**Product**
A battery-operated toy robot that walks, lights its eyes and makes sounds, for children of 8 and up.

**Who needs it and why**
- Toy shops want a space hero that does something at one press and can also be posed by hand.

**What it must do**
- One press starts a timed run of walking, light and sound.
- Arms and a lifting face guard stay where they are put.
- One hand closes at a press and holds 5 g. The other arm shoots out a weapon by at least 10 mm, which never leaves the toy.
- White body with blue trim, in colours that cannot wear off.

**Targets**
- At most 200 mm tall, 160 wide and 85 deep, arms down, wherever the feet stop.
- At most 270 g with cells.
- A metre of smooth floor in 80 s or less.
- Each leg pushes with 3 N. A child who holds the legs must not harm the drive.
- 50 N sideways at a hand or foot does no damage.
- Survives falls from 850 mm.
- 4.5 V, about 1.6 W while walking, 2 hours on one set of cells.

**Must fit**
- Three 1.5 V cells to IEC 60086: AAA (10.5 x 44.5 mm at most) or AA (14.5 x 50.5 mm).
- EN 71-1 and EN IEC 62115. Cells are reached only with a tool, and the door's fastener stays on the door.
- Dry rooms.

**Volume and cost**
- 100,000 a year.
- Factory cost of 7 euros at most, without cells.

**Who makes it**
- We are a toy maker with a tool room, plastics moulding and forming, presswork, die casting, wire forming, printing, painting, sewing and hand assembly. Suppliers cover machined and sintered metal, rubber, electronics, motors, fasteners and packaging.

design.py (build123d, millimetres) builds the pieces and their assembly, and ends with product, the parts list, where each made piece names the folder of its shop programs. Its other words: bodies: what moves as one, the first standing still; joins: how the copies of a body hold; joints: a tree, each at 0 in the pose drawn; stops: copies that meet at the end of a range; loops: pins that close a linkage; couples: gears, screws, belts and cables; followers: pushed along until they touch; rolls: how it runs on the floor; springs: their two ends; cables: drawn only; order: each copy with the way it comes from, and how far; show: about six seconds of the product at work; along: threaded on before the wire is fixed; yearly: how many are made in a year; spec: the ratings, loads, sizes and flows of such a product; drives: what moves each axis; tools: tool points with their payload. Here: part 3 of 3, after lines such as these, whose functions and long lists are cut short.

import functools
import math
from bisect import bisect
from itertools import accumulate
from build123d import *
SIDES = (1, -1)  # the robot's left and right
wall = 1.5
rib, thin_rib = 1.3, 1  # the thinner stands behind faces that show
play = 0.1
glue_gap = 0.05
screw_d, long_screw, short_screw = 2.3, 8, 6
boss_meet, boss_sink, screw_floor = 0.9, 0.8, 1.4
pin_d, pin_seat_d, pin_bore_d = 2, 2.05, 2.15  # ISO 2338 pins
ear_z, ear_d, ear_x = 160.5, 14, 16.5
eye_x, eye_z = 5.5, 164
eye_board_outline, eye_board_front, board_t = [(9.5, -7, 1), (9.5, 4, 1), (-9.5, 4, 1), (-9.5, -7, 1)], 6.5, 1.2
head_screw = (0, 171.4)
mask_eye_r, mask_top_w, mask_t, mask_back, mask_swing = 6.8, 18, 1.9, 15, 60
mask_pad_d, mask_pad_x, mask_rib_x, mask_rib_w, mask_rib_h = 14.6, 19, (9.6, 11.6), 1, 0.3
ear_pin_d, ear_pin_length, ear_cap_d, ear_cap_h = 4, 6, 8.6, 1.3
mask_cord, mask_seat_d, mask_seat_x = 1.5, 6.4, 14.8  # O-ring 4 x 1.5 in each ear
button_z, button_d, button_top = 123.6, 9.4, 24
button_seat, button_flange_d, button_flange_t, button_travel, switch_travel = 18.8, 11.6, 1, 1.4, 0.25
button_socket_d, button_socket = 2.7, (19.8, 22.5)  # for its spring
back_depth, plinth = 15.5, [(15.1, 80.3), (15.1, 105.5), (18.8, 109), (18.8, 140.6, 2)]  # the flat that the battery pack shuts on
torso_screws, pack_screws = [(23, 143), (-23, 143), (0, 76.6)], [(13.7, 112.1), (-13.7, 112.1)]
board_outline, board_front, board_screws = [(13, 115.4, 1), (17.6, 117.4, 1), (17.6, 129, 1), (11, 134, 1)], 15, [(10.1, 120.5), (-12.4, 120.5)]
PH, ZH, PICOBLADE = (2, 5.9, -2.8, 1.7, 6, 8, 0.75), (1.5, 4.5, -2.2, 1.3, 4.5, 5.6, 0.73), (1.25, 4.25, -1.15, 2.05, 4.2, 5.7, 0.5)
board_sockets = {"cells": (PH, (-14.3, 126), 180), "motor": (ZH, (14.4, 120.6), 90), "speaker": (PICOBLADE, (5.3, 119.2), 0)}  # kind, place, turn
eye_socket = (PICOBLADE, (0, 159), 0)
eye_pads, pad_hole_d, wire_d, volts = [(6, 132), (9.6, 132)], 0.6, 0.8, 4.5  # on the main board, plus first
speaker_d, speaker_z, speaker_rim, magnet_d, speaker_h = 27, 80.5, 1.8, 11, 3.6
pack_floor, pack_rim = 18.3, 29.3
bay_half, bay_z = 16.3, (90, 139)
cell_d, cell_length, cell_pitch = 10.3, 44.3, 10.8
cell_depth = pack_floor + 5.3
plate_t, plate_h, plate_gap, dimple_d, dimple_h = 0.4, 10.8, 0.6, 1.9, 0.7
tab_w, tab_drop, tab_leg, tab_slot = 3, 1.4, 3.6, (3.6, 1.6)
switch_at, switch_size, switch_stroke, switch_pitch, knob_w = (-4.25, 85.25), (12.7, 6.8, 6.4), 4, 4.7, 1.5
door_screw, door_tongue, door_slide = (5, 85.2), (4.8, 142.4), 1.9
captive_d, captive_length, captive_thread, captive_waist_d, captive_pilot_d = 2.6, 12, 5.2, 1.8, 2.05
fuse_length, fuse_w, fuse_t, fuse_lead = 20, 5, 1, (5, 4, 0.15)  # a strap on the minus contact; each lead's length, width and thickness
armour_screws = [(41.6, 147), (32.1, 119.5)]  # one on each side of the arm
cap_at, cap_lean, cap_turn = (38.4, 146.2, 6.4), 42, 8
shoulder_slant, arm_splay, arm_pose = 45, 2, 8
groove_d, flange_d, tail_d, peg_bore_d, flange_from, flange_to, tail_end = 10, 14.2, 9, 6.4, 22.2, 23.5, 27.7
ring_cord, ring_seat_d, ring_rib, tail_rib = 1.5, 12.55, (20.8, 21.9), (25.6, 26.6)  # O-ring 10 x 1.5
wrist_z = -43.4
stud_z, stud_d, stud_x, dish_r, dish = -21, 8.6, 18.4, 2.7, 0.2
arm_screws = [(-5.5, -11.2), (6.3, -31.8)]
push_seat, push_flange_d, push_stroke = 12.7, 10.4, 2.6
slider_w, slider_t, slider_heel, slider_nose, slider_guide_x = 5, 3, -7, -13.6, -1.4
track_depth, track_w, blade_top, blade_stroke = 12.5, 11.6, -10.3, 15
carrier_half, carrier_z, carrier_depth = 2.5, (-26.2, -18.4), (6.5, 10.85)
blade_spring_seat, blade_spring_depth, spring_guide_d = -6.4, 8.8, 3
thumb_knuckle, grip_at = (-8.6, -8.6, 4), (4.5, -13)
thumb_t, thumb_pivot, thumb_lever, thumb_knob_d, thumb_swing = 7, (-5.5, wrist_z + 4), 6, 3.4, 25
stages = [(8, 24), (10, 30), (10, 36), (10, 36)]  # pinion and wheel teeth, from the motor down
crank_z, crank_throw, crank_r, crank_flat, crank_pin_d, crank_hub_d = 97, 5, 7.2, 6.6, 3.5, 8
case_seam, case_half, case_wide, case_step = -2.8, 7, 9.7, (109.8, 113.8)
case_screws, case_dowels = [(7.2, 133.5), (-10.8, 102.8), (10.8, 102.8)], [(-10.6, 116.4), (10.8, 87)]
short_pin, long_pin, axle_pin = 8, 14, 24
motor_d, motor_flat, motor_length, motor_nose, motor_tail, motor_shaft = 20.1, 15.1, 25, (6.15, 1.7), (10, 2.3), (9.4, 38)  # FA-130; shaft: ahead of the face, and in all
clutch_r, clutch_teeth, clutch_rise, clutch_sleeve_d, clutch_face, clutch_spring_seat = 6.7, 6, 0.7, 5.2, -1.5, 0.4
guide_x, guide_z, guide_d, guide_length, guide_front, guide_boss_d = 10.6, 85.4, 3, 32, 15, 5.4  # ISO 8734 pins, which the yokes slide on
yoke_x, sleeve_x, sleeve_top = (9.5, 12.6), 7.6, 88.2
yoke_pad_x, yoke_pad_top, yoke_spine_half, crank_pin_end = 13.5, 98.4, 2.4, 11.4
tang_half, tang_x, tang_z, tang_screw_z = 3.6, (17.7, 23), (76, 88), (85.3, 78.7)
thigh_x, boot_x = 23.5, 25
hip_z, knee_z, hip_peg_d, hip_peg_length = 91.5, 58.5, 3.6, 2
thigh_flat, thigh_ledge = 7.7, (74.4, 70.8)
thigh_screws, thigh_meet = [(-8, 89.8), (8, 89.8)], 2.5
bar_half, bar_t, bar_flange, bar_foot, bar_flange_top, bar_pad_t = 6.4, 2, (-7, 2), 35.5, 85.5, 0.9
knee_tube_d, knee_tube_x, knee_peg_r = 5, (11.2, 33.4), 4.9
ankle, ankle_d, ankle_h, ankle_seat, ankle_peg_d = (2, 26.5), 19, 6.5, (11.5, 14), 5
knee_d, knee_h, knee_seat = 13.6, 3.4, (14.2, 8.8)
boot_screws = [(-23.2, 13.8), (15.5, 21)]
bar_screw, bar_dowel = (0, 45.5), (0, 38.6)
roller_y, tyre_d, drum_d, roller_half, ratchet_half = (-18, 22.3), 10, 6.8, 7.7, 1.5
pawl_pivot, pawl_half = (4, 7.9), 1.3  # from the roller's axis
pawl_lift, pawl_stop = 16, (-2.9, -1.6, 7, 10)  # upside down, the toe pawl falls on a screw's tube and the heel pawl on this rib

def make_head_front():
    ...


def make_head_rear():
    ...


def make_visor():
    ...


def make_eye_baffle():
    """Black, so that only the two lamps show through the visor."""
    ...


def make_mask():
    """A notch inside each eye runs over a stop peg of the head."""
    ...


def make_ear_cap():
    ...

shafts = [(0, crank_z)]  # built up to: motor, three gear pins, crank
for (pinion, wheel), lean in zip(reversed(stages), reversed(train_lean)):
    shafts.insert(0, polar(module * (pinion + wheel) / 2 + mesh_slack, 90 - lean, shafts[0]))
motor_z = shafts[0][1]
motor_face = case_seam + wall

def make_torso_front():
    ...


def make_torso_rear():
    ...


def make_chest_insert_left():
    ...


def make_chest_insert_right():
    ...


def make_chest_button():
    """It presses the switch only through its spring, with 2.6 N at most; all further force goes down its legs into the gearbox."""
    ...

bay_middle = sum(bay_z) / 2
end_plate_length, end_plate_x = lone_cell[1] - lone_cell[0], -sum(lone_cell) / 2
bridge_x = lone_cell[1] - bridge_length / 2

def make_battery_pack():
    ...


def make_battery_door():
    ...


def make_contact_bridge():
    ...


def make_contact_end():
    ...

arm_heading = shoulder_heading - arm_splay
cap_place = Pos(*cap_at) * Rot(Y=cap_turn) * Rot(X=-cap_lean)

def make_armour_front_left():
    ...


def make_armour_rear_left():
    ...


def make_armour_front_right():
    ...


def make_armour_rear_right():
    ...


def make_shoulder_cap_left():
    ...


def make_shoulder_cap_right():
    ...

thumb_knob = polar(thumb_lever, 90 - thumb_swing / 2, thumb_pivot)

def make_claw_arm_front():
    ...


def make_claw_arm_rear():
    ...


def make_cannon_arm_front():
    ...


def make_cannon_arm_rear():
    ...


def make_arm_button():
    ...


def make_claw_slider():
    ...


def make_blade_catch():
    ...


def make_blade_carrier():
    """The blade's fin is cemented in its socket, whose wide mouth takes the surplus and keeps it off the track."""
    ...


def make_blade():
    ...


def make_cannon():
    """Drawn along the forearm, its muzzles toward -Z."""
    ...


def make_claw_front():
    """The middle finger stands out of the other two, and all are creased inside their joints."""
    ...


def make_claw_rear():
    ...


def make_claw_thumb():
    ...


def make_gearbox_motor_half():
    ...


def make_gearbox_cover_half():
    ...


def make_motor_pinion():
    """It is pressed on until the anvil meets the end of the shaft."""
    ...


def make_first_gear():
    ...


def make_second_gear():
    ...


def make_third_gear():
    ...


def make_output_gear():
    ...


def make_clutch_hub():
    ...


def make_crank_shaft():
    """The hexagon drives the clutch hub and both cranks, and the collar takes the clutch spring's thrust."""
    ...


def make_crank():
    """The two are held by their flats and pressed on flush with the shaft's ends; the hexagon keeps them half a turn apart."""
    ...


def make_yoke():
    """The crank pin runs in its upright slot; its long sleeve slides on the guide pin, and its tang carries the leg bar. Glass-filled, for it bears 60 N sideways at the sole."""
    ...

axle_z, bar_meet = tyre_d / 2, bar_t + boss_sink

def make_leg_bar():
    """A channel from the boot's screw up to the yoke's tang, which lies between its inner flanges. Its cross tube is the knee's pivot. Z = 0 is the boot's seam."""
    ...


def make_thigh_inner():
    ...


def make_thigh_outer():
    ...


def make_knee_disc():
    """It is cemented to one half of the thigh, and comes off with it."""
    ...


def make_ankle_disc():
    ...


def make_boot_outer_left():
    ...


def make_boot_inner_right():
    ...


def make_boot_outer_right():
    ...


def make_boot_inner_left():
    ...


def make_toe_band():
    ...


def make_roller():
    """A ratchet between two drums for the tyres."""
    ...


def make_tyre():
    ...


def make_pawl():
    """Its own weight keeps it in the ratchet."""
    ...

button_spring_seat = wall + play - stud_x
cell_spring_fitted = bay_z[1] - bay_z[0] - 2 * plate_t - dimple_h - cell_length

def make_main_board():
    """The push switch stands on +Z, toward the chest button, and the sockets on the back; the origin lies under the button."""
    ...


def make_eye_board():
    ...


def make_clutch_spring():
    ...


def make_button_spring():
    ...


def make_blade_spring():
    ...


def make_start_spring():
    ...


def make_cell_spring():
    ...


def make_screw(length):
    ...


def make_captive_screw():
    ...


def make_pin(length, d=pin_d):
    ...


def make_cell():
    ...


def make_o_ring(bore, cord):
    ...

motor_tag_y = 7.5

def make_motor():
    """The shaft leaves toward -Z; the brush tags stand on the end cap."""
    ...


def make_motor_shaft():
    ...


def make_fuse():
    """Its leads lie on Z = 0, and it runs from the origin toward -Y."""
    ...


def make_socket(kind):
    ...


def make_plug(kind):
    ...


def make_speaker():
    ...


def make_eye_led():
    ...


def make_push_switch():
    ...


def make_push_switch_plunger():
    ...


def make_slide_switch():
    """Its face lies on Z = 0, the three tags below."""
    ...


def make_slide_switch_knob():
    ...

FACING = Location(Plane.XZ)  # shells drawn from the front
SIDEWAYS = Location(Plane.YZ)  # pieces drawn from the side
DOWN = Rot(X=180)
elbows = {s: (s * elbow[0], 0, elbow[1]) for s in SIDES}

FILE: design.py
shoulder_axes = {s: (math.cos(math.radians(shoulder_slant)), 0, -s * math.sin(math.radians(shoulder_slant))) for s in SIDES}
arms = {s: Pos(*elbows[s]) * Location((0, 0, 0), shoulder_axes[s], -arm_pose) * FACING * Rot(Z=s * arm_splay) for s in SIDES}
LEFT_ARM, RIGHT_ARM = arms[1], arms[-1]
screw_seat = boss_meet + screw_floor
board_place = FACING * Pos(0, button_z, board_front - board_t)
eye_board_place = FACING * Pos(0, eye_z, eye_board_front - board_t)
switch_place = FACING * Pos(*switch_at, wall - pack_rim) * DOWN
motor_place = SIDEWAYS * Pos(*shafts[0], motor_face)
plate_ends = [Pos(0, 0, bay_middle) * Rot(Y=turn) * Pos(0, 0, -bay_middle) for turn in (0, 180)]
boot_joints = [*((at, boss_meet) for at in boot_screws), (bar_screw, bar_meet)]
wheels = [(s, y) for s in SIDES for y in roller_y]


def outward(s, x, y=0.0, z=0.0):
    """A place whose +Z looks to the robot's left (s = 1) or right."""
    return Pos(x, y, z) * Rot(Z=90 - 90 * s) * SIDEWAYS


def from_behind(place, at, depth=screw_seat):
    return place * Pos(*at, -depth) * DOWN


def behind_board(front, kind, at, turn):
    return FACING * Pos(*at, front - board_t) * Rot(Z=turn) * Rot(Y=180)


def spot(place, x=0.0, y=0.0, z=0.0):
    return [round(v, 3) for v in (place * Pos(x, y, z)).position]


def way(place, x=0.0, y=0.0, z=0.0):
    return [round(v, 5) for v in (place * Pos(x, y, z)).position - place.position]


sockets = {**{name: behind_board(board_front, *socket) for name, socket in board_sockets.items()}, "eyes": behind_board(eye_board_front, *eye_socket)}
tab_y = pack_floor - tab_drop - plate_t
fuse_place = FACING * Pos(-end_plate_x, bay_z[1] - 1, -tab_y)

if __name__ == "__main__":
    screw, small_screw = make_screw(long_screw), make_screw(short_screw)
    gear_pin, pawl_pin, axle, guide_pin = make_pin(short_pin), make_pin(long_pin), make_pin(axle_pin), make_pin(guide_length, guide_d)
    ear_cap, led, cell, bridge, end_plate, contact_spring = make_ear_cap(), make_eye_led(), make_cell(), make_contact_bridge(), make_contact_end(), make_cell_spring()
    ring, arm_button, return_spring, crank, yoke = make_o_ring(groove_d, ring_cord), make_arm_button(), make_button_spring(), make_crank(), make_yoke()
    leg_bar, thigh_inner, thigh_outer, knee_disc, ankle_disc = make_leg_bar(), make_thigh_inner(), make_thigh_outer(), make_knee_disc(), make_ankle_disc()
    toe_band, roller, tyre, pawl = make_toe_band(), make_roller(), make_tyre(), make_pawl()

    mask_ring, cell_foot = make_o_ring(ear_pin_d, mask_cord), bay_z[0] + plate_t
    power_socket, power_plug, small_socket, small_plug = make_socket(PH), make_plug(PH), make_socket(PICOBLADE), make_plug(PICOBLADE)
    assembly = Compound(children=[
        FACING * make_torso_rear(),  # Torso rear-1
        FACING * make_torso_front(),  # Torso front-1
        *[from_behind(FACING, at) * screw for at in torso_screws + pack_screws],  # Torso screw
        FACING * make_chest_insert_left(),  # Chest insert left-1
        FACING * make_chest_insert_right(),  # Chest insert right-1
        FACING * Pos(0, button_z) * make_chest_button(),  # Chest button-1
        FACING * Pos(0, button_z, button_seat) * make_start_spring(),  # Start spring-1
        board_place * make_main_board(),  # Main board-1
        *[from_behind(FACING, at, board_t - board_front) * small_screw for at in board_screws],  # Board screw
        board_place * Pos(Z=board_t) * make_push_switch(),  # Push switch-1
        board_place * Pos(Z=board_t) * make_push_switch_plunger(),  # Push switch plunger-1
        sockets["cells"] * power_socket,  # Power socket-1
        sockets["cells"] * power_plug,  # Power plug-1
        sockets["motor"] * make_socket(ZH),  # Motor socket-1
        sockets["motor"] * make_plug(ZH),  # Motor plug-1
        *[sockets[name] * small_socket for name in ("speaker", "eyes")],  # Small socket
        *[sockets[name] * small_plug for name in ("speaker", "eyes")],  # Small plug
        Pos(0, 0, speaker_z) * make_speaker(),  # Speaker-1
        FACING * make_battery_pack(),  # Battery pack-1
        FACING * make_battery_door(),  # Battery door-1
        from_behind(FACING, door_screw, pack_rim + wall) * make_captive_screw(),  # Door screw-1
        fuse_place * make_fuse(),  # Cell fuse-1
        switch_place * make_slide_switch(),  # Slide switch-1
        switch_place * Pos(switch_stroke / 2, 0) * make_slide_switch_knob(),  # Slide switch knob-1
        *[end * Pos(bridge_x, pack_floor, bay_z[0]) * bridge for end in plate_ends],  # Contact bridge
        *[end * Pos(end_plate_x, pack_floor, bay_z[0]) * end_plate for end in plate_ends],  # Contact end
        *[plate_ends[k] * Pos(x, cell_depth, cell_foot) * contact_spring for k, x in ((1, cell_pitch), (0, 0), (1, -cell_pitch))],  # Cell spring
        *[plate_ends[k] * Pos(x, cell_depth, cell_foot + cell_spring_fitted) * cell for k, x in ((1, cell_pitch), (0, 0), (1, -cell_pitch))],  # Cell
        FACING * make_head_front(),  # Head front-1
        FACING * make_head_rear(),  # Head rear-1
        from_behind(FACING, head_screw) * screw,  # Head screw-1
        FACING * make_eye_baffle(),  # Eye baffle-1
        FACING * make_visor(),  # Visor-1
        eye_board_place * make_eye_board(),  # Eye board-1
        eye_board_place * Pos(Z=board_t) * small_screw,  # Board screw-3
        *[eye_board_place * Pos(s * eye_x, 0, board_t) * led for s in SIDES],  # Eye LED
        FACING * Pos(0, ear_z) * Rot(X=-mask_back) * make_mask(),  # Mask-1
        *[outward(s, s * (mask_seat_x + mask_cord / 2 + play), 0, ear_z) * mask_ring for s in SIDES],  # Mask ring
        *[outward(s, s * (mask_pad_x + glue_gap), 0, ear_z) * ear_cap for s in SIDES],  # Ear cap
        FACING * make_armour_front_left(),  # Armour front left-1
        FACING * make_armour_rear_left(),  # Armour rear left-1
        FACING * make_armour_front_right(),  # Armour front right-1
        FACING * make_armour_rear_right(),  # Armour rear right-1
        *[from_behind(FACING, (s * x, z)) * screw for s in SIDES for x, z in armour_screws],  # Armour screw
        FACING * cap_place * make_shoulder_cap_left(),  # Shoulder cap left-1
        FACING * Pos(-cap_at[0], *cap_at[1:]) * Rot(Y=-cap_turn) * Rot(X=-cap_lean) * make_shoulder_cap_right(),  # Shoulder cap right-1
        LEFT_ARM * make_claw_arm_front(),  # Claw arm front-1
        LEFT_ARM * make_claw_arm_rear(),  # Claw arm rear-1
        RIGHT_ARM * make_cannon_arm_front(),  # Cannon arm front-1
        RIGHT_ARM * make_cannon_arm_rear(),  # Cannon arm rear-1
        *[from_behind(arms[s], (s * x, z)) * screw for s in SIDES for x, z in arm_screws],  # Arm screw
        *[arms[s] * Rot(Z=s * (arm_heading - 90)) * Pos(0, sum(ring_rib) / 2) * Rot(X=90) * ring for s in SIDES],  # Friction ring
        *[arms[s] * Pos(0, stud_z) * Rot(Y=90 * s) * arm_button for s in SIDES],  # Arm button
        *[arms[s] * Pos(s * button_spring_seat, stud_z) * Rot(Y=90 * s) * return_spring for s in SIDES],  # Button spring
        LEFT_ARM * make_claw_slider(),  # Claw slider-1
        LEFT_ARM * Pos(0, wrist_z) * make_claw_front(),  # Claw front-1
        LEFT_ARM * Pos(0, wrist_z) * make_claw_rear(),  # Claw rear-1
        LEFT_ARM * Pos(0, wrist_z) * make_claw_thumb(),  # Claw thumb-1
        LEFT_ARM * Pos(*thumb_pivot, -long_pin / 2) * pawl_pin,  # Thumb pin-1
        RIGHT_ARM * make_blade_catch(),  # Blade catch-1
        RIGHT_ARM * make_blade(),  # Blade-1
        RIGHT_ARM * make_blade_carrier(),  # Blade carrier-1
        RIGHT_ARM * Pos(0, carrier_z[1], blade_spring_depth) * Rot(X=-90) * make_blade_spring(),  # Blade spring-1
        RIGHT_ARM * Rot(X=-90) * make_cannon(),  # Cannon-1
        SIDEWAYS * Pos(Z=case_seam) * make_gearbox_motor_half(),  # Gearbox motor half-1
        SIDEWAYS * Pos(Z=case_seam) * make_gearbox_cover_half(),  # Gearbox cover half-1
        *[from_behind(SIDEWAYS, at, far) * screw for at, far in zip(case_screws, (case_wide, case_half, case_half))],  # Gearbox screw
        motor_place * make_motor(),  # Motor-1
        motor_place * make_motor_shaft(),  # Motor shaft-1
        SIDEWAYS * Pos(*shafts[0]) * make_motor_pinion(),  # Motor pinion-1
        SIDEWAYS * Pos(*shafts[1]) * make_first_gear(),  # First gear-1
        SIDEWAYS * Pos(*shafts[2]) * make_second_gear(),  # Second gear-1
        SIDEWAYS * Pos(*shafts[3]) * make_third_gear(),  # Third gear-1
        *[SIDEWAYS * Pos(*at, play - case_wide) * gear_pin for at in shafts[1:3]],  # Gear pin
        SIDEWAYS * Pos(*shafts[3], -long_pin / 2) * pawl_pin,  # Long gear pin-1
        SIDEWAYS * Pos(0, crank_z) * make_output_gear(),  # Output gear-1
        SIDEWAYS * Pos(0, crank_z) * make_clutch_hub(),  # Clutch hub-1
        SIDEWAYS * Pos(0, crank_z, clutch_spring_seat) * make_clutch_spring(),  # Clutch spring-1
        SIDEWAYS * Pos(0, crank_z) * make_crank_shaft(),  # Crank shaft-1
        *[SIDEWAYS * Pos(0, crank_z) * Rot(X=turn) * crank for turn in (0, 180)],  # Crank
        *[FACING * Pos(s * guide_x, guide_z, guide_front - guide_length) * guide_pin for s in SIDES],  # Guide pin
        *[outward(s, 0) * yoke for s in SIDES],  # Yoke
        *[outward(s, s * boot_x) * leg_bar for s in SIDES],  # Leg bar
        *[outward(s, s * (boot_x + bar_pad_t), 0, z) * screw for s in SIDES for z in tang_screw_z],  # Yoke screw
        *[outward(s, s * thigh_x) * thigh_inner for s in SIDES],  # Thigh inner
        *[outward(s, s * thigh_x) * thigh_outer for s in SIDES],  # Thigh outer
        *[outward(s, s * (thigh_x + thigh_meet + screw_floor), *at) * screw for s in SIDES for at in thigh_screws],  # Thigh screw
        *[outward(s * k, s * (boot_x + k * seat), 0, knee_z) * knee_disc for s in SIDES for k, seat in zip((-1, 1), knee_seat)],  # Knee disc
        Pos(boot_x, 0) * SIDEWAYS * make_boot_outer_left(),  # Boot outer left-1
        Pos(boot_x, 0) * SIDEWAYS * make_boot_inner_left(),  # Boot inner left-1
        Pos(-boot_x, 0) * SIDEWAYS * make_boot_outer_right(),  # Boot outer right-1
        Pos(-boot_x, 0) * SIDEWAYS * make_boot_inner_right(),  # Boot inner right-1
        *[outward(-s, s * (boot_x - meet - screw_floor), *at) * screw for s in SIDES for at, meet in boot_joints],  # Boot screw
        *[outward(s * k, s * (boot_x + k * seat), *ankle) * ankle_disc for s in SIDES for k, seat in zip((-1, 1), ankle_seat)],  # Ankle disc
        *[Pos(s * boot_x, 0) * toe_band for s in SIDES],  # Toe band
        *[outward(1, s * boot_x, y, axle_z) * roller for s, y in wheels],  # Roller
        *[outward(k, s * boot_x + k * (ratchet_half + 0.15), y, axle_z) * tyre for s, y in wheels for k in SIDES],  # Tyre
        *[outward(1, s * boot_x - axle_pin / 2, y, axle_z) * axle for s, y in wheels],  # Axle pin
        *[outward(1, s * boot_x, y, axle_z) * pawl for s, y in wheels],  # Pawl
        *[outward(1, s * boot_x - long_pin / 2, y + pawl_pivot[0], axle_z + pawl_pivot[1]) * pawl_pin for s, y in wheels],  # Pawl pin
    ])


# ---------------------------------------------------------------- the product

WHITE, BLUE, NATURAL = "white plastic", "#10a8dc plastic", "#efe9d6 plastic"
ACETAL, NYLON, GLASS_NYLON = "acetal (POM)", "PA6", "PA6-GF30"
MOTOR, SWITCH = "FA-130 brushed DC motor 4.5 V 0.3 A 8000 rpm, with knurled shaft and 100 nF suppression capacitor", "slide switch 12.7 x 6.8 x 6.4, one pole, 3 A 12 V DC"
LEFT, RIGHT, BACK, AHEAD, UP = [1, 0, 0], [-1, 0, 0], [0, 1, 0], [0, -1, 0], [0, 0, 1]
HANDS = {1: "left", -1: "right"}


def made(material, finish, *names, **more):
    return {name: {"folder": name.lower().replace(" ", "_"), "material": material, "finish": finish, **more} for name in names}


def bought(what, *names, **more):
    return {name: {"bought": what, **more} for name in names}


def copies(name, *numbers):
    return [f"{name}-{k}" for k in numbers]


def one_each(*names):
    return [f"{name}-1" for name in names]


def share(name, s, count=1):
    """The copies that belong to one side; the left ones come first."""
    return copies(name, *range(1 + count * (s < 0), 1 + count * (1 + (s < 0))))


def put(what, side=None, travel=30):
    step = {"put": [what] if isinstance(what, str) else what}
    return {**step, "from": side, "travel": travel} if side else step


def group(name, *steps):
    return {"group": name, "steps": list(steps)}


def hinge(name, on, at, axis=LEFT, moves=None, **more):
    return {"name": name, "type": "hinge", "on": on, "moves": moves or name, "at": list(at), "axis": list(axis), **more}


def slide(name, on, at, axis, ends, **more):
    return {"name": name, "type": "slide", "on": on, "moves": name, "at": list(at), "axis": list(axis), "range": list(ends), **more}


def lead(colour, *points, leaves=None, arrives=None):
    """A 28 AWG stranded wire. It is soldered to its unit on the bench; an end that leaves the unit is crimped into a plug."""
    legs = [(Vector(b) - Vector(a)).normalized() for a, b in zip(points, points[1:])]
    ways = [Vector(leaves or legs[0]), *((a + b).normalized() for a, b in zip(legs, legs[1:])), Vector(arrives or legs[-1])]
    return {"d": wire_d, "finish": f"{colour} plastic", "through": [["frame", list(p), [round(v, 3) for v in heading]] for p, heading in zip(points, ways)]}


def pole(name, k):
    """Where a wire leaves a plug; plus first."""
    pitch, *_, top, _ = {**board_sockets, "eyes": eye_socket}[name][0]
    return spot(sockets[name], (k - 0.5) * pitch, 0, top)


def boot_steps(s):
    """The boot is built in its outer half, round the leg bar; each half of the thigh gets its knee disc."""
    side, inside, outside = HANDS[s], [-s, 0, 0], [s, 0, 0]
    rollers = share("Roller", s, 2)
    tyres = share("Tyre", s, 4)
    knees, ankles = share("Knee disc", s, 2), share("Ankle disc", s, 2)
    return [*(group(roller, put(roller), put(tyres[2 * k], LEFT, 10), put(tyres[2 * k + 1], RIGHT, 10)) for k, roller in enumerate(rollers)),
            group(f"{side} boot", put(f"Boot outer {side}-1"), put(share("Axle pin", s, 2) + share("Pawl pin", s, 2), inside),
                  *(put(f"@{roller}", inside) for roller in rollers), put(share("Pawl", s, 2), inside), put(share("Leg bar", s), inside),
                  put(f"Boot inner {side}-1", inside), put(share("Boot screw", s, 3), inside), put(ankles[0], inside), put(ankles[1], outside),
                  {"put": share("Toe band", s), "path": [[0, 0, 5], [0, -30, 0]]}),
            group(f"{side} inner thigh", put(share("Thigh inner", s)), put(knees[0], inside, 10)),
            group(f"{side} outer thigh", put(share("Thigh outer", s)), put(knees[1], outside, 10))]


def leg_steps(s):
    """With the torso shut, the leg bar slides up onto the yoke's tang, and the thigh closes round it."""
    side, outside = HANDS[s], [s, 0, 0]
    return [put(f"@{side} inner thigh", outside), put(f"@{side} boot", [0, 0, -1], 40), put(share("Yoke screw", s, 2), outside),
            put(f"@{side} outer thigh", outside), put(share("Thigh screw", s, 2), outside)]


def arm_steps(s, name, slider, *works):
    """The works are laid into the front half, and the rear half shuts them in."""
    place, behind = arms[s], way(arms[s], z=-1)
    return [group(f"{name} button", put(slider), put(share("Arm button", s), way(place, s), 15), put(share("Button spring", s), way(place, -s), 15)),
            group(name, put(f"{name} front-1"), *works, put(f"{name} rear-1", behind), put(share("Arm screw", s, 2), behind),
                  put(share("Friction ring", s), [-s * v for v in shoulder_axes[s]], 10))]


def shoulder_steps(s, name):
    side = HANDS[s]
    return [put(f"Armour rear {side}-1", BACK), put(f"@{name}", AHEAD, 45), put(f"Armour front {side}-1", AHEAD), put(share("Armour screw", s, 2), BACK),
            put(f"Shoulder cap {side}-1", way(FACING * Rot(Y=s * cap_turn) * Rot(X=-cap_lean), z=1), 20)]


gears = ["motor", "first gear", "second gear", "third gear", "crank"]
gear_pieces = one_each("Motor pinion", "First gear", "Second gear", "Third gear", "Output gear")
roller_names = [f"{HANDS[s]} {'toe' if y < 0 else 'heel'}" for s, y in wheels]
hip_swing = round(math.degrees(math.atan(crank_throw / (hip_z - knee_z))), 2)
pack_gap = (back_depth + pack_floor - rib) / 2
eye_tags = [(x, board_t - board_front, z) for x, z in eye_pads]
switch_tags = [(switch_at[0] + x, pack_rim - wall - switch_size[2] - 2.6, switch_at[1]) for x in (-switch_pitch, 0)]
motor_tags = [(motor_face + motor_length + 0.8, s * motor_tag_y, motor_z - 0.8) for s in (-1, 1)]

product = {
    "name": "Space Warrior walking toy robot with light and sound",
    "yearly": 100000,
    "pieces": {
        **made("ABS", WHITE, "Head front", "Head rear", "Ear cap", "Torso front", "Torso rear", "Battery pack", "Battery door", "Armour front left", "Armour rear left",
               "Armour front right", "Armour rear right", "Claw arm front", "Claw arm rear", "Cannon arm front", "Cannon arm rear", "Arm button", "Claw slider",
               "Blade catch", "Blade carrier", "Gearbox motor half", "Gearbox cover half", "Leg bar", "Thigh inner", "Thigh outer", "Boot outer left",
               "Boot inner left", "Boot outer right", "Boot inner right"),
        **made("ABS", BLUE, "Mask", "Chest button", "Chest insert left", "Chest insert right", "Shoulder cap left", "Shoulder cap right", "Cannon", "Blade",
               "Claw front", "Claw rear", "Claw thumb", "Knee disc", "Ankle disc", "Toe band"),
        **made("ABS", "black plastic", "Eye baffle"),
        **made("PC", "#2c3030 clear plastic", "Visor"),
        **made(ACETAL, WHITE, "First gear", "Third gear", "Clutch hub", "Crank", "Roller", "Pawl"),
        **made(GLASS_NYLON, NATURAL, "Yoke"),
        **made(NYLON, NATURAL, "Motor pinion", "Second gear", "Output gear"),
        **made("TPE", "grey rubber", "Tyre"),
        **made("cold-heading steel C10C", "steel", "Crank shaft"),
        **made("spring steel", "steel", "Clutch spring", "Button spring", "Blade spring", "Start spring"),
        **made("spring steel", "nickel", "Cell spring"),
        **made("steel DC01", "nickel", "Contact bridge", "Contact end", set=True),
        **made("FR4", "green", "Main board", "Eye board"),
        **bought(f"TAPPING {screw_d}x{long_screw}", "Torso screw", "Head screw", "Armour screw", "Arm screw", "Gearbox screw", "Yoke screw", "Thigh screw", "Boot screw"),
        **bought(f"captive tapping screw {captive_d} x {captive_length} with waisted shank, for battery doors", "Door screw", finish="zinc steel", material="steel",
                 threads=[{"male": True, "d": captive_d, "pitch": -0.9, "from": [0, 0, captive_thread - captive_length], "to": [0, 0, -captive_length]}]),
        **bought(f"TAPPING {screw_d}x{short_screw}", "Board screw"),
        **bought(f"ISO2338 {pin_d}x{short_pin}", "Gear pin"),
        **bought(f"ISO2338 {pin_d}x{long_pin}", "Long gear pin", "Pawl pin", "Thumb pin"),
        **bought(f"ISO2338 {pin_d}x{axle_pin}", "Axle pin"),
        **bought(f"hardened dowel pin ISO 8734 {guide_d} x {guide_length}, length held within {play}", "Guide pin", finish="steel", material="bearing steel 100Cr6"),
        **bought(f"ORING {groove_d}x{ring_cord}", "Friction ring"),
        **bought(f"ORING {ear_pin_d}x{mask_cord}", "Mask ring"),
        **bought("PTC resettable strap fuse 0.7 A 15 V", "Cell fuse", finish="nickel", material="nickel", grams=0.2),
        **bought("JST PH 2.0 two-pole board connector B2B-PH-K 2 A", "Power socket", finish=WHITE, material="PA6", grams=0.15),
        **bought("JST PH 2.0 two-pole plug PHR-2 with crimp contacts 2 A", "Power plug", finish=WHITE, material="PA6", grams=0.1),
        **bought("JST ZH 1.5 two-pole board connector B2B-ZR 1 A", "Motor socket", finish=NATURAL, material="PA6", grams=0.08),
        **bought("JST ZH 1.5 two-pole plug ZHR-2 with crimp contacts 1 A", "Motor plug", finish=WHITE, material="PA6", grams=0.05),
        **bought("PicoBlade 1.25 two-pole board connector 53047-0210 1 A", "Small socket", finish=NATURAL, material="PA6", grams=0.05),
        **bought("PicoBlade 1.25 two-pole plug 51021-0200 with crimp contacts 1 A", "Small plug", finish=NATURAL, material="PA6", grams=0.04),
        **bought("CELL AAA", "Cell"),
        **bought(MOTOR, "Motor", finish="zinc steel", material="steel", grams=16),
        **bought(MOTOR, "Motor shaft", finish="steel", material="steel", grams=0.8),
        **bought("mylar speaker 27 mm 8 ohm 0.25 W", "Speaker", finish="zinc steel", material="steel", grams=4),
        **bought("diffused green LED 3 mm 20 mA", "Eye LED", finish="#a4f51e plastic", material="epoxy", grams=0.1),
        **bought("tactile switch 4.5 x 4.5 x 3.8 SMD 50 mA", "Push switch", "Push switch plunger", finish="black plastic", material="PA6"),
        **bought(SWITCH, "Slide switch", finish="steel", material="steel", grams=1),
        **bought(SWITCH, "Slide switch knob", finish="black plastic", material="PA6", grams=0.05),
    },
    "bodies": {
        "frame": ["Torso rear-1"],
        "motor": one_each("Motor shaft", "Motor pinion"),
        **{name: [piece] for name, piece in zip(gears[1:4], gear_pieces[1:4])},
        # The output gear turns with the crank only up to 0.09 N m, and then clicks over the hub's ridges
        "crank": one_each("Crank shaft", "Output gear", "Clutch hub", "Clutch spring") + copies("Crank", 1, 2),
        **{f"{HANDS[s]} leg": [f"Boot outer {HANDS[s]}-1", f"Boot inner {HANDS[s]}-1", *(copy for name, count in (
            ("Yoke", 1), ("Leg bar", 1), ("Yoke screw", 2), ("Boot screw", 3), ("Ankle disc", 2), ("Toe band", 1), ("Axle pin", 2), ("Pawl pin", 2))
            for copy in share(name, s, count))] for s in SIDES},
        **{f"{HANDS[s]} thigh": share("Thigh inner", s) + share("Thigh outer", s) + share("Thigh screw", s, 2) + share("Knee disc", s, 2) for s in SIDES},
        **{f"{name} roller": [f"Roller-{k}", *copies("Tyre", 2 * k - 1, 2 * k)] for k, name in enumerate(roller_names, 1)},
        **{f"{name} pawl": [f"Pawl-{k}"] for k, name in enumerate(roller_names, 1)},
        "left arm": one_each("Claw arm front", "Claw arm rear", "Claw front", "Claw rear", "Thumb pin", "Friction ring", "Button spring") + copies("Arm screw", 1, 2),
        "right arm": one_each("Cannon arm front", "Cannon arm rear", "Cannon", "Blade spring") + ["Friction ring-2", "Button spring-2"] + copies("Arm screw", 3, 4),
        "claw button": ["Arm button-1", "Claw slider-1"],
        "thumb": ["Claw thumb-1"],
        "blade button": ["Arm button-2", "Blade catch-1"],
        "blade": one_each("Blade", "Blade carrier"),
        "mask": ["Mask-1", *copies("Ear cap", 1, 2)],
        "chest button": one_each("Chest button", "Start spring"),
        "start switch": ["Push switch plunger-1"],
        "power switch": ["Slide switch knob-1"],
    },
    "joins": [
        ["Eye baffle-1", "Head front-1", "glue"], ["Visor-1", "Head front-1", "glue"], ["Blade-1", "Blade carrier-1", "glue"], ["Claw front-1", "Claw rear-1", "glue"],
        ["Arm button-1", "Claw slider-1", "glue"], ["Arm button-2", "Blade catch-1", "glue"],
        *([cap, "Mask-1", "glue"] for cap in copies("Ear cap", 1, 2)),
        *([f"Chest insert {side}-1", "Torso front-1", "glue"] for side in HANDS.values()),
        *([f"Shoulder cap {side}-1", f"Armour front {side}-1", "glue"] for side in HANDS.values()),
        *([disc, *share(f"Thigh {half}", s), "glue"] for s in SIDES for disc, half in zip(share("Knee disc", s, 2), ("inner", "outer"))),
        *([disc, f"Boot {half} {HANDS[s]}-1", "glue"] for s in SIDES for disc, half in zip(share("Ankle disc", s, 2), ("inner", "outer"))),
        *([*share("Toe band", s), f"Boot outer {HANDS[s]}-1", "glue"] for s in SIDES),
        ["Motor pinion-1", "Motor shaft-1", "press"], ["Motor-1", "Gearbox motor half-1", "press"],
        *([piece, "Crank shaft-1", "press"] for piece in copies("Crank", 1, 2)),
        *([f"Tyre-{k}", f"Roller-{(k + 1) // 2}", "press"] for k in range(1, 9)),
        *([led, "Eye board-1", "solder"] for led in copies("Eye LED", 1, 2)),
        *([part, "Main board-1", "solder"] for part in ("Push switch-1", "Power socket-1", "Motor socket-1", "Small socket-1")),
        ["Small socket-2", "Eye board-1", "solder"], ["Cell fuse-1", "Contact end-2", "solder"],
        *([f"{kind} plug-{k}", f"{kind} socket-{k}", "press"] for kind, k in (("Power", 1), ("Motor", 1), ("Small", 1), ("Small", 2))),
        ["Cell spring-1", "Contact bridge-2", "solder"], ["Cell spring-2", "Contact bridge-1", "solder"], ["Cell spring-3", "Contact end-2", "solder"],
    ],
    "joints": [
        *(hinge(name, "frame", (0, round(y, 3), round(z, 3))) for name, (y, z) in reversed(list(zip(gears, shafts)))),
        *(slide(f"{HANDS[s]} leg", "frame", (s * guide_x, 0, guide_z), AHEAD, (-crank_throw, crank_throw)) for s in SIDES),
        *(hinge(f"{HANDS[s]} hip", "frame", (s * (thigh_x - thigh_flat - 1), 0, hip_z), moves=f"{HANDS[s]} thigh", range=[-hip_swing, hip_swing]) for s in SIDES),
        *(hinge(f"{name} roller", f"{HANDS[s]} leg", (s * boot_x, y, axle_z)) for name, (s, y) in zip(roller_names, wheels)),
        *(hinge(f"{name} pawl", f"{HANDS[s]} leg", (s * boot_x, y + pawl_pivot[0], axle_z + pawl_pivot[1]), range=[-pawl_lift, 1]) for name, (s, y) in zip(roller_names, wheels)),
        *(hinge(f"{HANDS[s]} shoulder", "frame", spot(arms[s] * Rot(Z=s * (arm_heading - 90)), y=flange_from), [round(v, 5) for v in shoulder_axes[s]],
                moves=f"{HANDS[s]} arm", holds_by=[*share("Friction ring", s), f"Armour front {HANDS[s]}-1"]) for s in SIDES),
        hinge("mask", "frame", (0, 0, ear_z), range=[0, mask_swing], holds_by=["Mask ring-1", "Ear cap-1"]),
        slide("claw button", "left arm", spot(LEFT_ARM, push_seat, stud_z), way(LEFT_ARM, -1), (0, push_stroke)),
        hinge("thumb", "left arm", spot(LEFT_ARM, *thumb_pivot), way(LEFT_ARM, z=1), range=[0, thumb_swing + 0.5]),
        slide("blade button", "right arm", spot(RIGHT_ARM, -push_seat, stud_z), way(RIGHT_ARM, 1), (0, push_stroke)),
        slide("blade", "right arm", spot(RIGHT_ARM, 0, stud_z, blade_spring_depth), way(RIGHT_ARM, y=-1), (0, blade_stroke), after={"blade button": push_stroke},
              holds_by=["Blade catch-1", "Blade carrier-1"]),
        slide("chest button", "frame", (0, -button_seat, button_z), BACK, (0, button_travel)),
        slide("start switch", "frame", (0, -button_seat, button_z), BACK, (0, switch_travel)),
        slide("power switch", "frame", spot(switch_place), RIGHT, (0, switch_stroke), holds_by=["Slide switch knob-1", "Slide switch-1"]),
    ],
    "stops": [
        {"joint": "mask", "at": 0, "between": ["Mask-1", "Head rear-1"]}, {"joint": "mask", "at": mask_swing, "between": ["Mask-1", "Head front-1"]},
        {"joint": "claw button", "at": 0, "between": ["Arm button-1", "Claw arm front-1"]}, {"joint": "claw button", "at": push_stroke, "between": ["Arm button-1", "Claw arm front-1"]},
        {"joint": "blade button", "at": 0, "between": ["Arm button-2", "Cannon arm front-1"]}, {"joint": "blade button", "at": push_stroke, "between": ["Arm button-2", "Cannon arm front-1"]},
        {"joint": "blade", "at": blade_stroke, "between": ["Blade-1", "Cannon arm front-1"]},
        {"joint": "chest button", "at": 0, "between": ["Chest button-1", "Torso front-1"]}, {"joint": "chest button", "at": button_travel, "between": ["Chest button-1", "Gearbox motor half-1"]},
    ],
    "loops": [
        *({"between": [f"{HANDS[s]} leg", "crank"], "type": "slot", "at": [s * (yoke_x[0] + crank_pin_end) / 2, 0, crank_z + s * crank_throw], "axis": LEFT, "along": UP} for s in SIDES),
        *({"between": [f"{HANDS[s]} thigh", f"{HANDS[s]} leg"], "type": "slot", "at": [s * (knee_tube_x[1] - 0.7), 0, knee_z], "axis": LEFT, "along": UP} for s in SIDES),
        {"between": ["claw button", "thumb"], "type": "slot", "at": spot(LEFT_ARM, *thumb_knob), "axis": way(LEFT_ARM, z=1), "along": way(LEFT_ARM, y=1)},
    ],
    "couples": [{"follows": gears[k], "drive": gears[k + 1], "ratio": -wheel / pinion, "between": gear_pieces[k:k + 2]} for k, (pinion, wheel) in reversed(list(enumerate(stages)))],
    "followers": [{"joint": f"{name} pawl", "between": [f"Pawl-{k}", f"Roller-{k}"], "toward": 1} for k, name in enumerate(roller_names, 1)],
    "rolls": {"along": AHEAD, "wheels": [[f"{name} roller", *copies("Tyre", 2 * k - 1, 2 * k)] for k, name in enumerate(roller_names, 1)]},
    "springs": [
        *({"copy": spring, "from": [f"{HANDS[s]} arm", spot(arms[s], s * button_spring_seat, stud_z)], "to": [button, spot(arms[s], s * slider_heel, stud_z)]}
          for s, spring, button in zip(SIDES, copies("Button spring", 1, 2), ("claw button", "blade button"))),
        {"copy": "Start spring-1", "from": ["start switch", [0, -button_seat, button_z]], "to": ["chest button", [0, -button_socket[1], button_z]]},
        {"copy": "Blade spring-1", "from": ["right arm", spot(RIGHT_ARM, 0, blade_spring_seat, blade_spring_depth)], "to": ["blade", spot(RIGHT_ARM, 0, carrier_z[1], blade_spring_depth)]},
    ],
    "drives": [{"joint": "crank", "by": one_each("Motor", "Motor shaft"), "rated": 0.04, "peak": 0.09, "speed": 410}],
    "tools": [{"on": "Claw front-1", "at": spot(LEFT_ARM, grip_at[0], wrist_z + grip_at[1]), "payload_kg": 0.005}],
    # One rail: 4.5 V from three AAA cells, 0.35 A walking, 0.6 A for an instant as the clutch slips. A resetting fuse of 0.7 A lies on the minus contact,
    # ahead of every wire, and the slide switch in the plus lead cuts everything.
    # Main board (Power plug-1): the chest button starts the voice chip; Q1 switches the motor (Motor plug-1), Q2 the speaker (Small plug-1),
    # and a pin of the chip feeds the eye board (Small plug-2), 10 mA. Each socket lies on the side of the gearbox where its lead arrives.
    # Each lead is 20 longer than its way, to be plugged in with the shells apart; that loop lies on the shelves, above the yokes
    "cables": [
        lead("red", (-cell_pitch, tab_y, bay_z[0] + 2), (-8.4, pack_gap, 90.2), (-7.6, 16.8, 87.9), (-8, 17.8, 86.4), switch_tags[0]),
        lead("red", switch_tags[1], (-4.5, 17.7, 86.5), (-5, 16.6, 88), (-5, pack_gap, 94), (-5, pack_gap, 110), (-7.2, pack_gap, 115.8), (-11.4, 16.2, 118.2),
             (-14.2, 14.3, 119.4), (-14.72, 12, 122), (-14.72, 11.7, 124.7), (-15, 9.2, 127), (-15.3, 0, 126), pole("cells", 0), arrives=AHEAD),
        lead("black", spot(fuse_place, 0, 1 - fuse_length, fuse_lead[2]), (7, pack_gap, 118.8), (0, pack_gap, 120), (-9.4, 16.2, 120.4),
             (-12.6, 14.5, 120.6), (-13.85, 12.2, 122.3), (-13.88, 11.7, 124.7), (-13.6, 9.2, 127), (-13.3, 0, 126), pole("cells", 1), arrives=AHEAD),
        lead("red", pole("motor", 0), (15.6, -3.4, 121.6), (18.4, -2.4, 121.6), (22.6, -3.2, 122.2), (24.6, -6.2, 125), (24.7, -7.4, 128), motor_tags[0], leaves=BACK),
        lead("blue", pole("motor", 1), (15.2, -2, 119.8), (19.6, 1.5, 121), (23.6, 4.4, 123.2), (24.7, 7, 127.5), motor_tags[1], leaves=BACK),
        *(lead("yellow", (x, y, z), (x, y + 2.35, z - 2.35), (x, y, 114.5), (x, -13.4, 114.5), (x, -15.9, 112), (x, -14.6, 107), (x, -14.3, 104), (x, -14.25, 98),
               (x - 1.4, -14.4, 92), (x - 1.4, -14.5, 86), (x - 1.4, -13.5, 83.6), (x - 1.4, -11.4, speaker_z + speaker_rim), leaves=BACK)
          for x, y, z in (pole("speaker", k) for k in (0, 1))),
        lead("green", eye_tags[0], (6, -11.4, 134.4), (6, -9.6, 138.2), (5, -6, 141.2), (2.4, -2.4, 143.6), (0.8, 0.8, 149), (0.6, 2.8, 156.4), pole("eyes", 0), leaves=BACK, arrives=AHEAD),
        lead("white", eye_tags[1], (9.6, -11.4, 134.4), (8.8, -9, 138), (7.2, -4.6, 140.8), (3.4, -0.4, 143), (-0.4, 1.8, 148.6), (-0.6, 2.8, 156.4), pole("eyes", 1), leaves=BACK, arrives=AHEAD),
    ],
    "order": [
        group("motor", put(one_each("Motor", "Motor shaft")), put("Motor pinion-1", RIGHT, 10)),
        group("clutch", put("Crank shaft-1"), put("Clutch hub-1", LEFT, 20), put("Output gear-1", LEFT, 15)),
        *boot_steps(1), *boot_steps(-1),
        # The drive is picked up by the two tangs, which holds the yokes on their cranks until the torso's walls do
        group("drive", put("Gearbox cover half-1"), put(copies("Gear pin", 1, 2) + ["Long gear pin-1"], LEFT), put("Second gear-1", LEFT), put("First gear-1", LEFT),
              put("Third gear-1", LEFT), put("@clutch", LEFT), put("Clutch spring-1", LEFT), put("Gearbox motor half-1", LEFT), put(copies("Gearbox screw", 1, 2, 3), RIGHT),
              put("@motor", LEFT), put("Crank-1", LEFT), put("Crank-2", RIGHT), put("Yoke-1", LEFT), put("Yoke-2", RIGHT)),
        group("main board", put("Main board-1"), put(one_each("Push switch", "Push switch plunger"), AHEAD, 10),
              put(one_each("Power socket", "Motor socket", "Small socket"), BACK, 10)),
        group("chest", put("Torso front-1"), put(one_each("Chest insert left", "Chest insert right"), AHEAD), put("Chest button-1", BACK), put("Start spring-1", BACK),
              put("@main board", BACK), put(copies("Board screw", 1, 2), BACK), put(one_each("Power plug", "Motor plug", "Small plug"), BACK, 10)),
        group("lower contact", put("Contact bridge-1"), put("Cell spring-2", UP, 10)),
        group("upper contact", put("Contact bridge-2"), put("Cell spring-1", [0, 0, -1], 10)),
        group("minus contact", put("Contact end-2"), put("Cell spring-3", [0, 0, -1], 10)),
        group("pack", put("Battery pack-1"), put("Contact end-1", BACK), *(put(f"@{name} contact", BACK) for name in ("lower", "upper", "minus")),
              put("Cell fuse-1", AHEAD), put(one_each("Slide switch", "Slide switch knob"), AHEAD)),
        group("eyes", put("Eye board-1"), put(copies("Eye LED", 1, 2), AHEAD, 10), put("Small socket-2", BACK, 10), put("Small plug-2", BACK, 10)),

        group("back of head", put("Head rear-1"), put("@eyes", AHEAD), put("Board screw-3", AHEAD)),
        group("face", put("Head front-1"), put("Eye baffle-1", AHEAD), put("Visor-1", AHEAD)),
        *arm_steps(1, "Claw arm", "Claw slider-1", *(put(what, way(LEFT_ARM, z=-1)) for what in ("Claw front-1", "Thumb pin-1", "Claw thumb-1", "@Claw arm button", "Claw rear-1"))),
        group("carrier", put("Blade carrier-1"), put("Blade spring-1", way(RIGHT_ARM, y=1), 15)),
        # The carrier is laid in at the wrist, where its spring is all but slack; it is pushed home, and latches, once the arm is shut
        *arm_steps(-1, "Cannon arm", "Blade catch-1", {"put": ["@carrier"], "path": [way(RIGHT_ARM, y=-blade_stroke), way(RIGHT_ARM, z=-30)]}, put("Blade-1", way(RIGHT_ARM, z=1)),
                   *(put(what, way(RIGHT_ARM, z=-1)) for what in ("@Cannon arm button", "Cannon-1"))),
        # The torso is stacked on the pack, which lies on its bay, and is then turned over for its screws
        put("@pack"), put("Torso rear-1", AHEAD), put("Speaker-1", AHEAD), put("@drive", AHEAD, 45), put(copies("Guide pin", 1, 2), AHEAD, 40), put("@chest", AHEAD, 45),
        put(copies("Torso screw", 1, 2, 3, 4, 5), BACK), *leg_steps(1), *leg_steps(-1),
        *shoulder_steps(1, "Claw arm"), *shoulder_steps(-1, "Cannon arm"),
        put("@back of head", BACK), put("@face", AHEAD), put("Head screw-1", BACK),
        put("Mask ring-1", LEFT, 10), put("Mask ring-2", RIGHT, 10), put("Mask-1", way(FACING * Rot(X=-mask_back), y=1)), put("Ear cap-1", LEFT, 10), put("Ear cap-2", RIGHT, 10),
        put(copies("Cell", 1, 2, 3), BACK, 20), {"put": ["Battery door-1"], "path": [[0, 0, -door_slide], [0, 15, 0]]}, put("Door screw-1", BACK, 15),
    ],
    "show": [
        {"move": {"power switch": switch_stroke, "chest button": button_travel, "start switch": switch_travel}, "seconds": 0.3},
        {"move": {"chest button": 0, "start switch": 0}, "light": True, "seconds": 0.2},
        {"move": {"crank": 1080, "roll": 12 * crank_throw}, "seconds": 2.6, "steady": True},
        {"move": {"left shoulder": -85, "right shoulder": -85, "mask": mask_swing}, "seconds": 1.2},
        {"move": {"claw button": push_stroke, "blade button": push_stroke}, "seconds": 0.4},
        {"move": {"blade": blade_stroke}, "seconds": 0.3},
        {"move": {"claw button": 0, "mask": 0, "crank": 1440, "roll": 16 * crank_throw}, "seconds": 1, "steady": True},
    ],
    "spec": {"size": [145, 65, 180], "grams": 240, "volts": volts, "watts": 1.6, "run_hours": 2, "use": "toy", "drop_mm": 850,
             "work": [{"drive": "crank", "by": "motor", "out": "left leg", "travel": 2 * crank_throw, "newtons": 3, "rated": 40},
                      {"drive": "claw button", "by": "finger", "out": "thumb", "travel": thumb_swing, "newtons": 35}]},
}
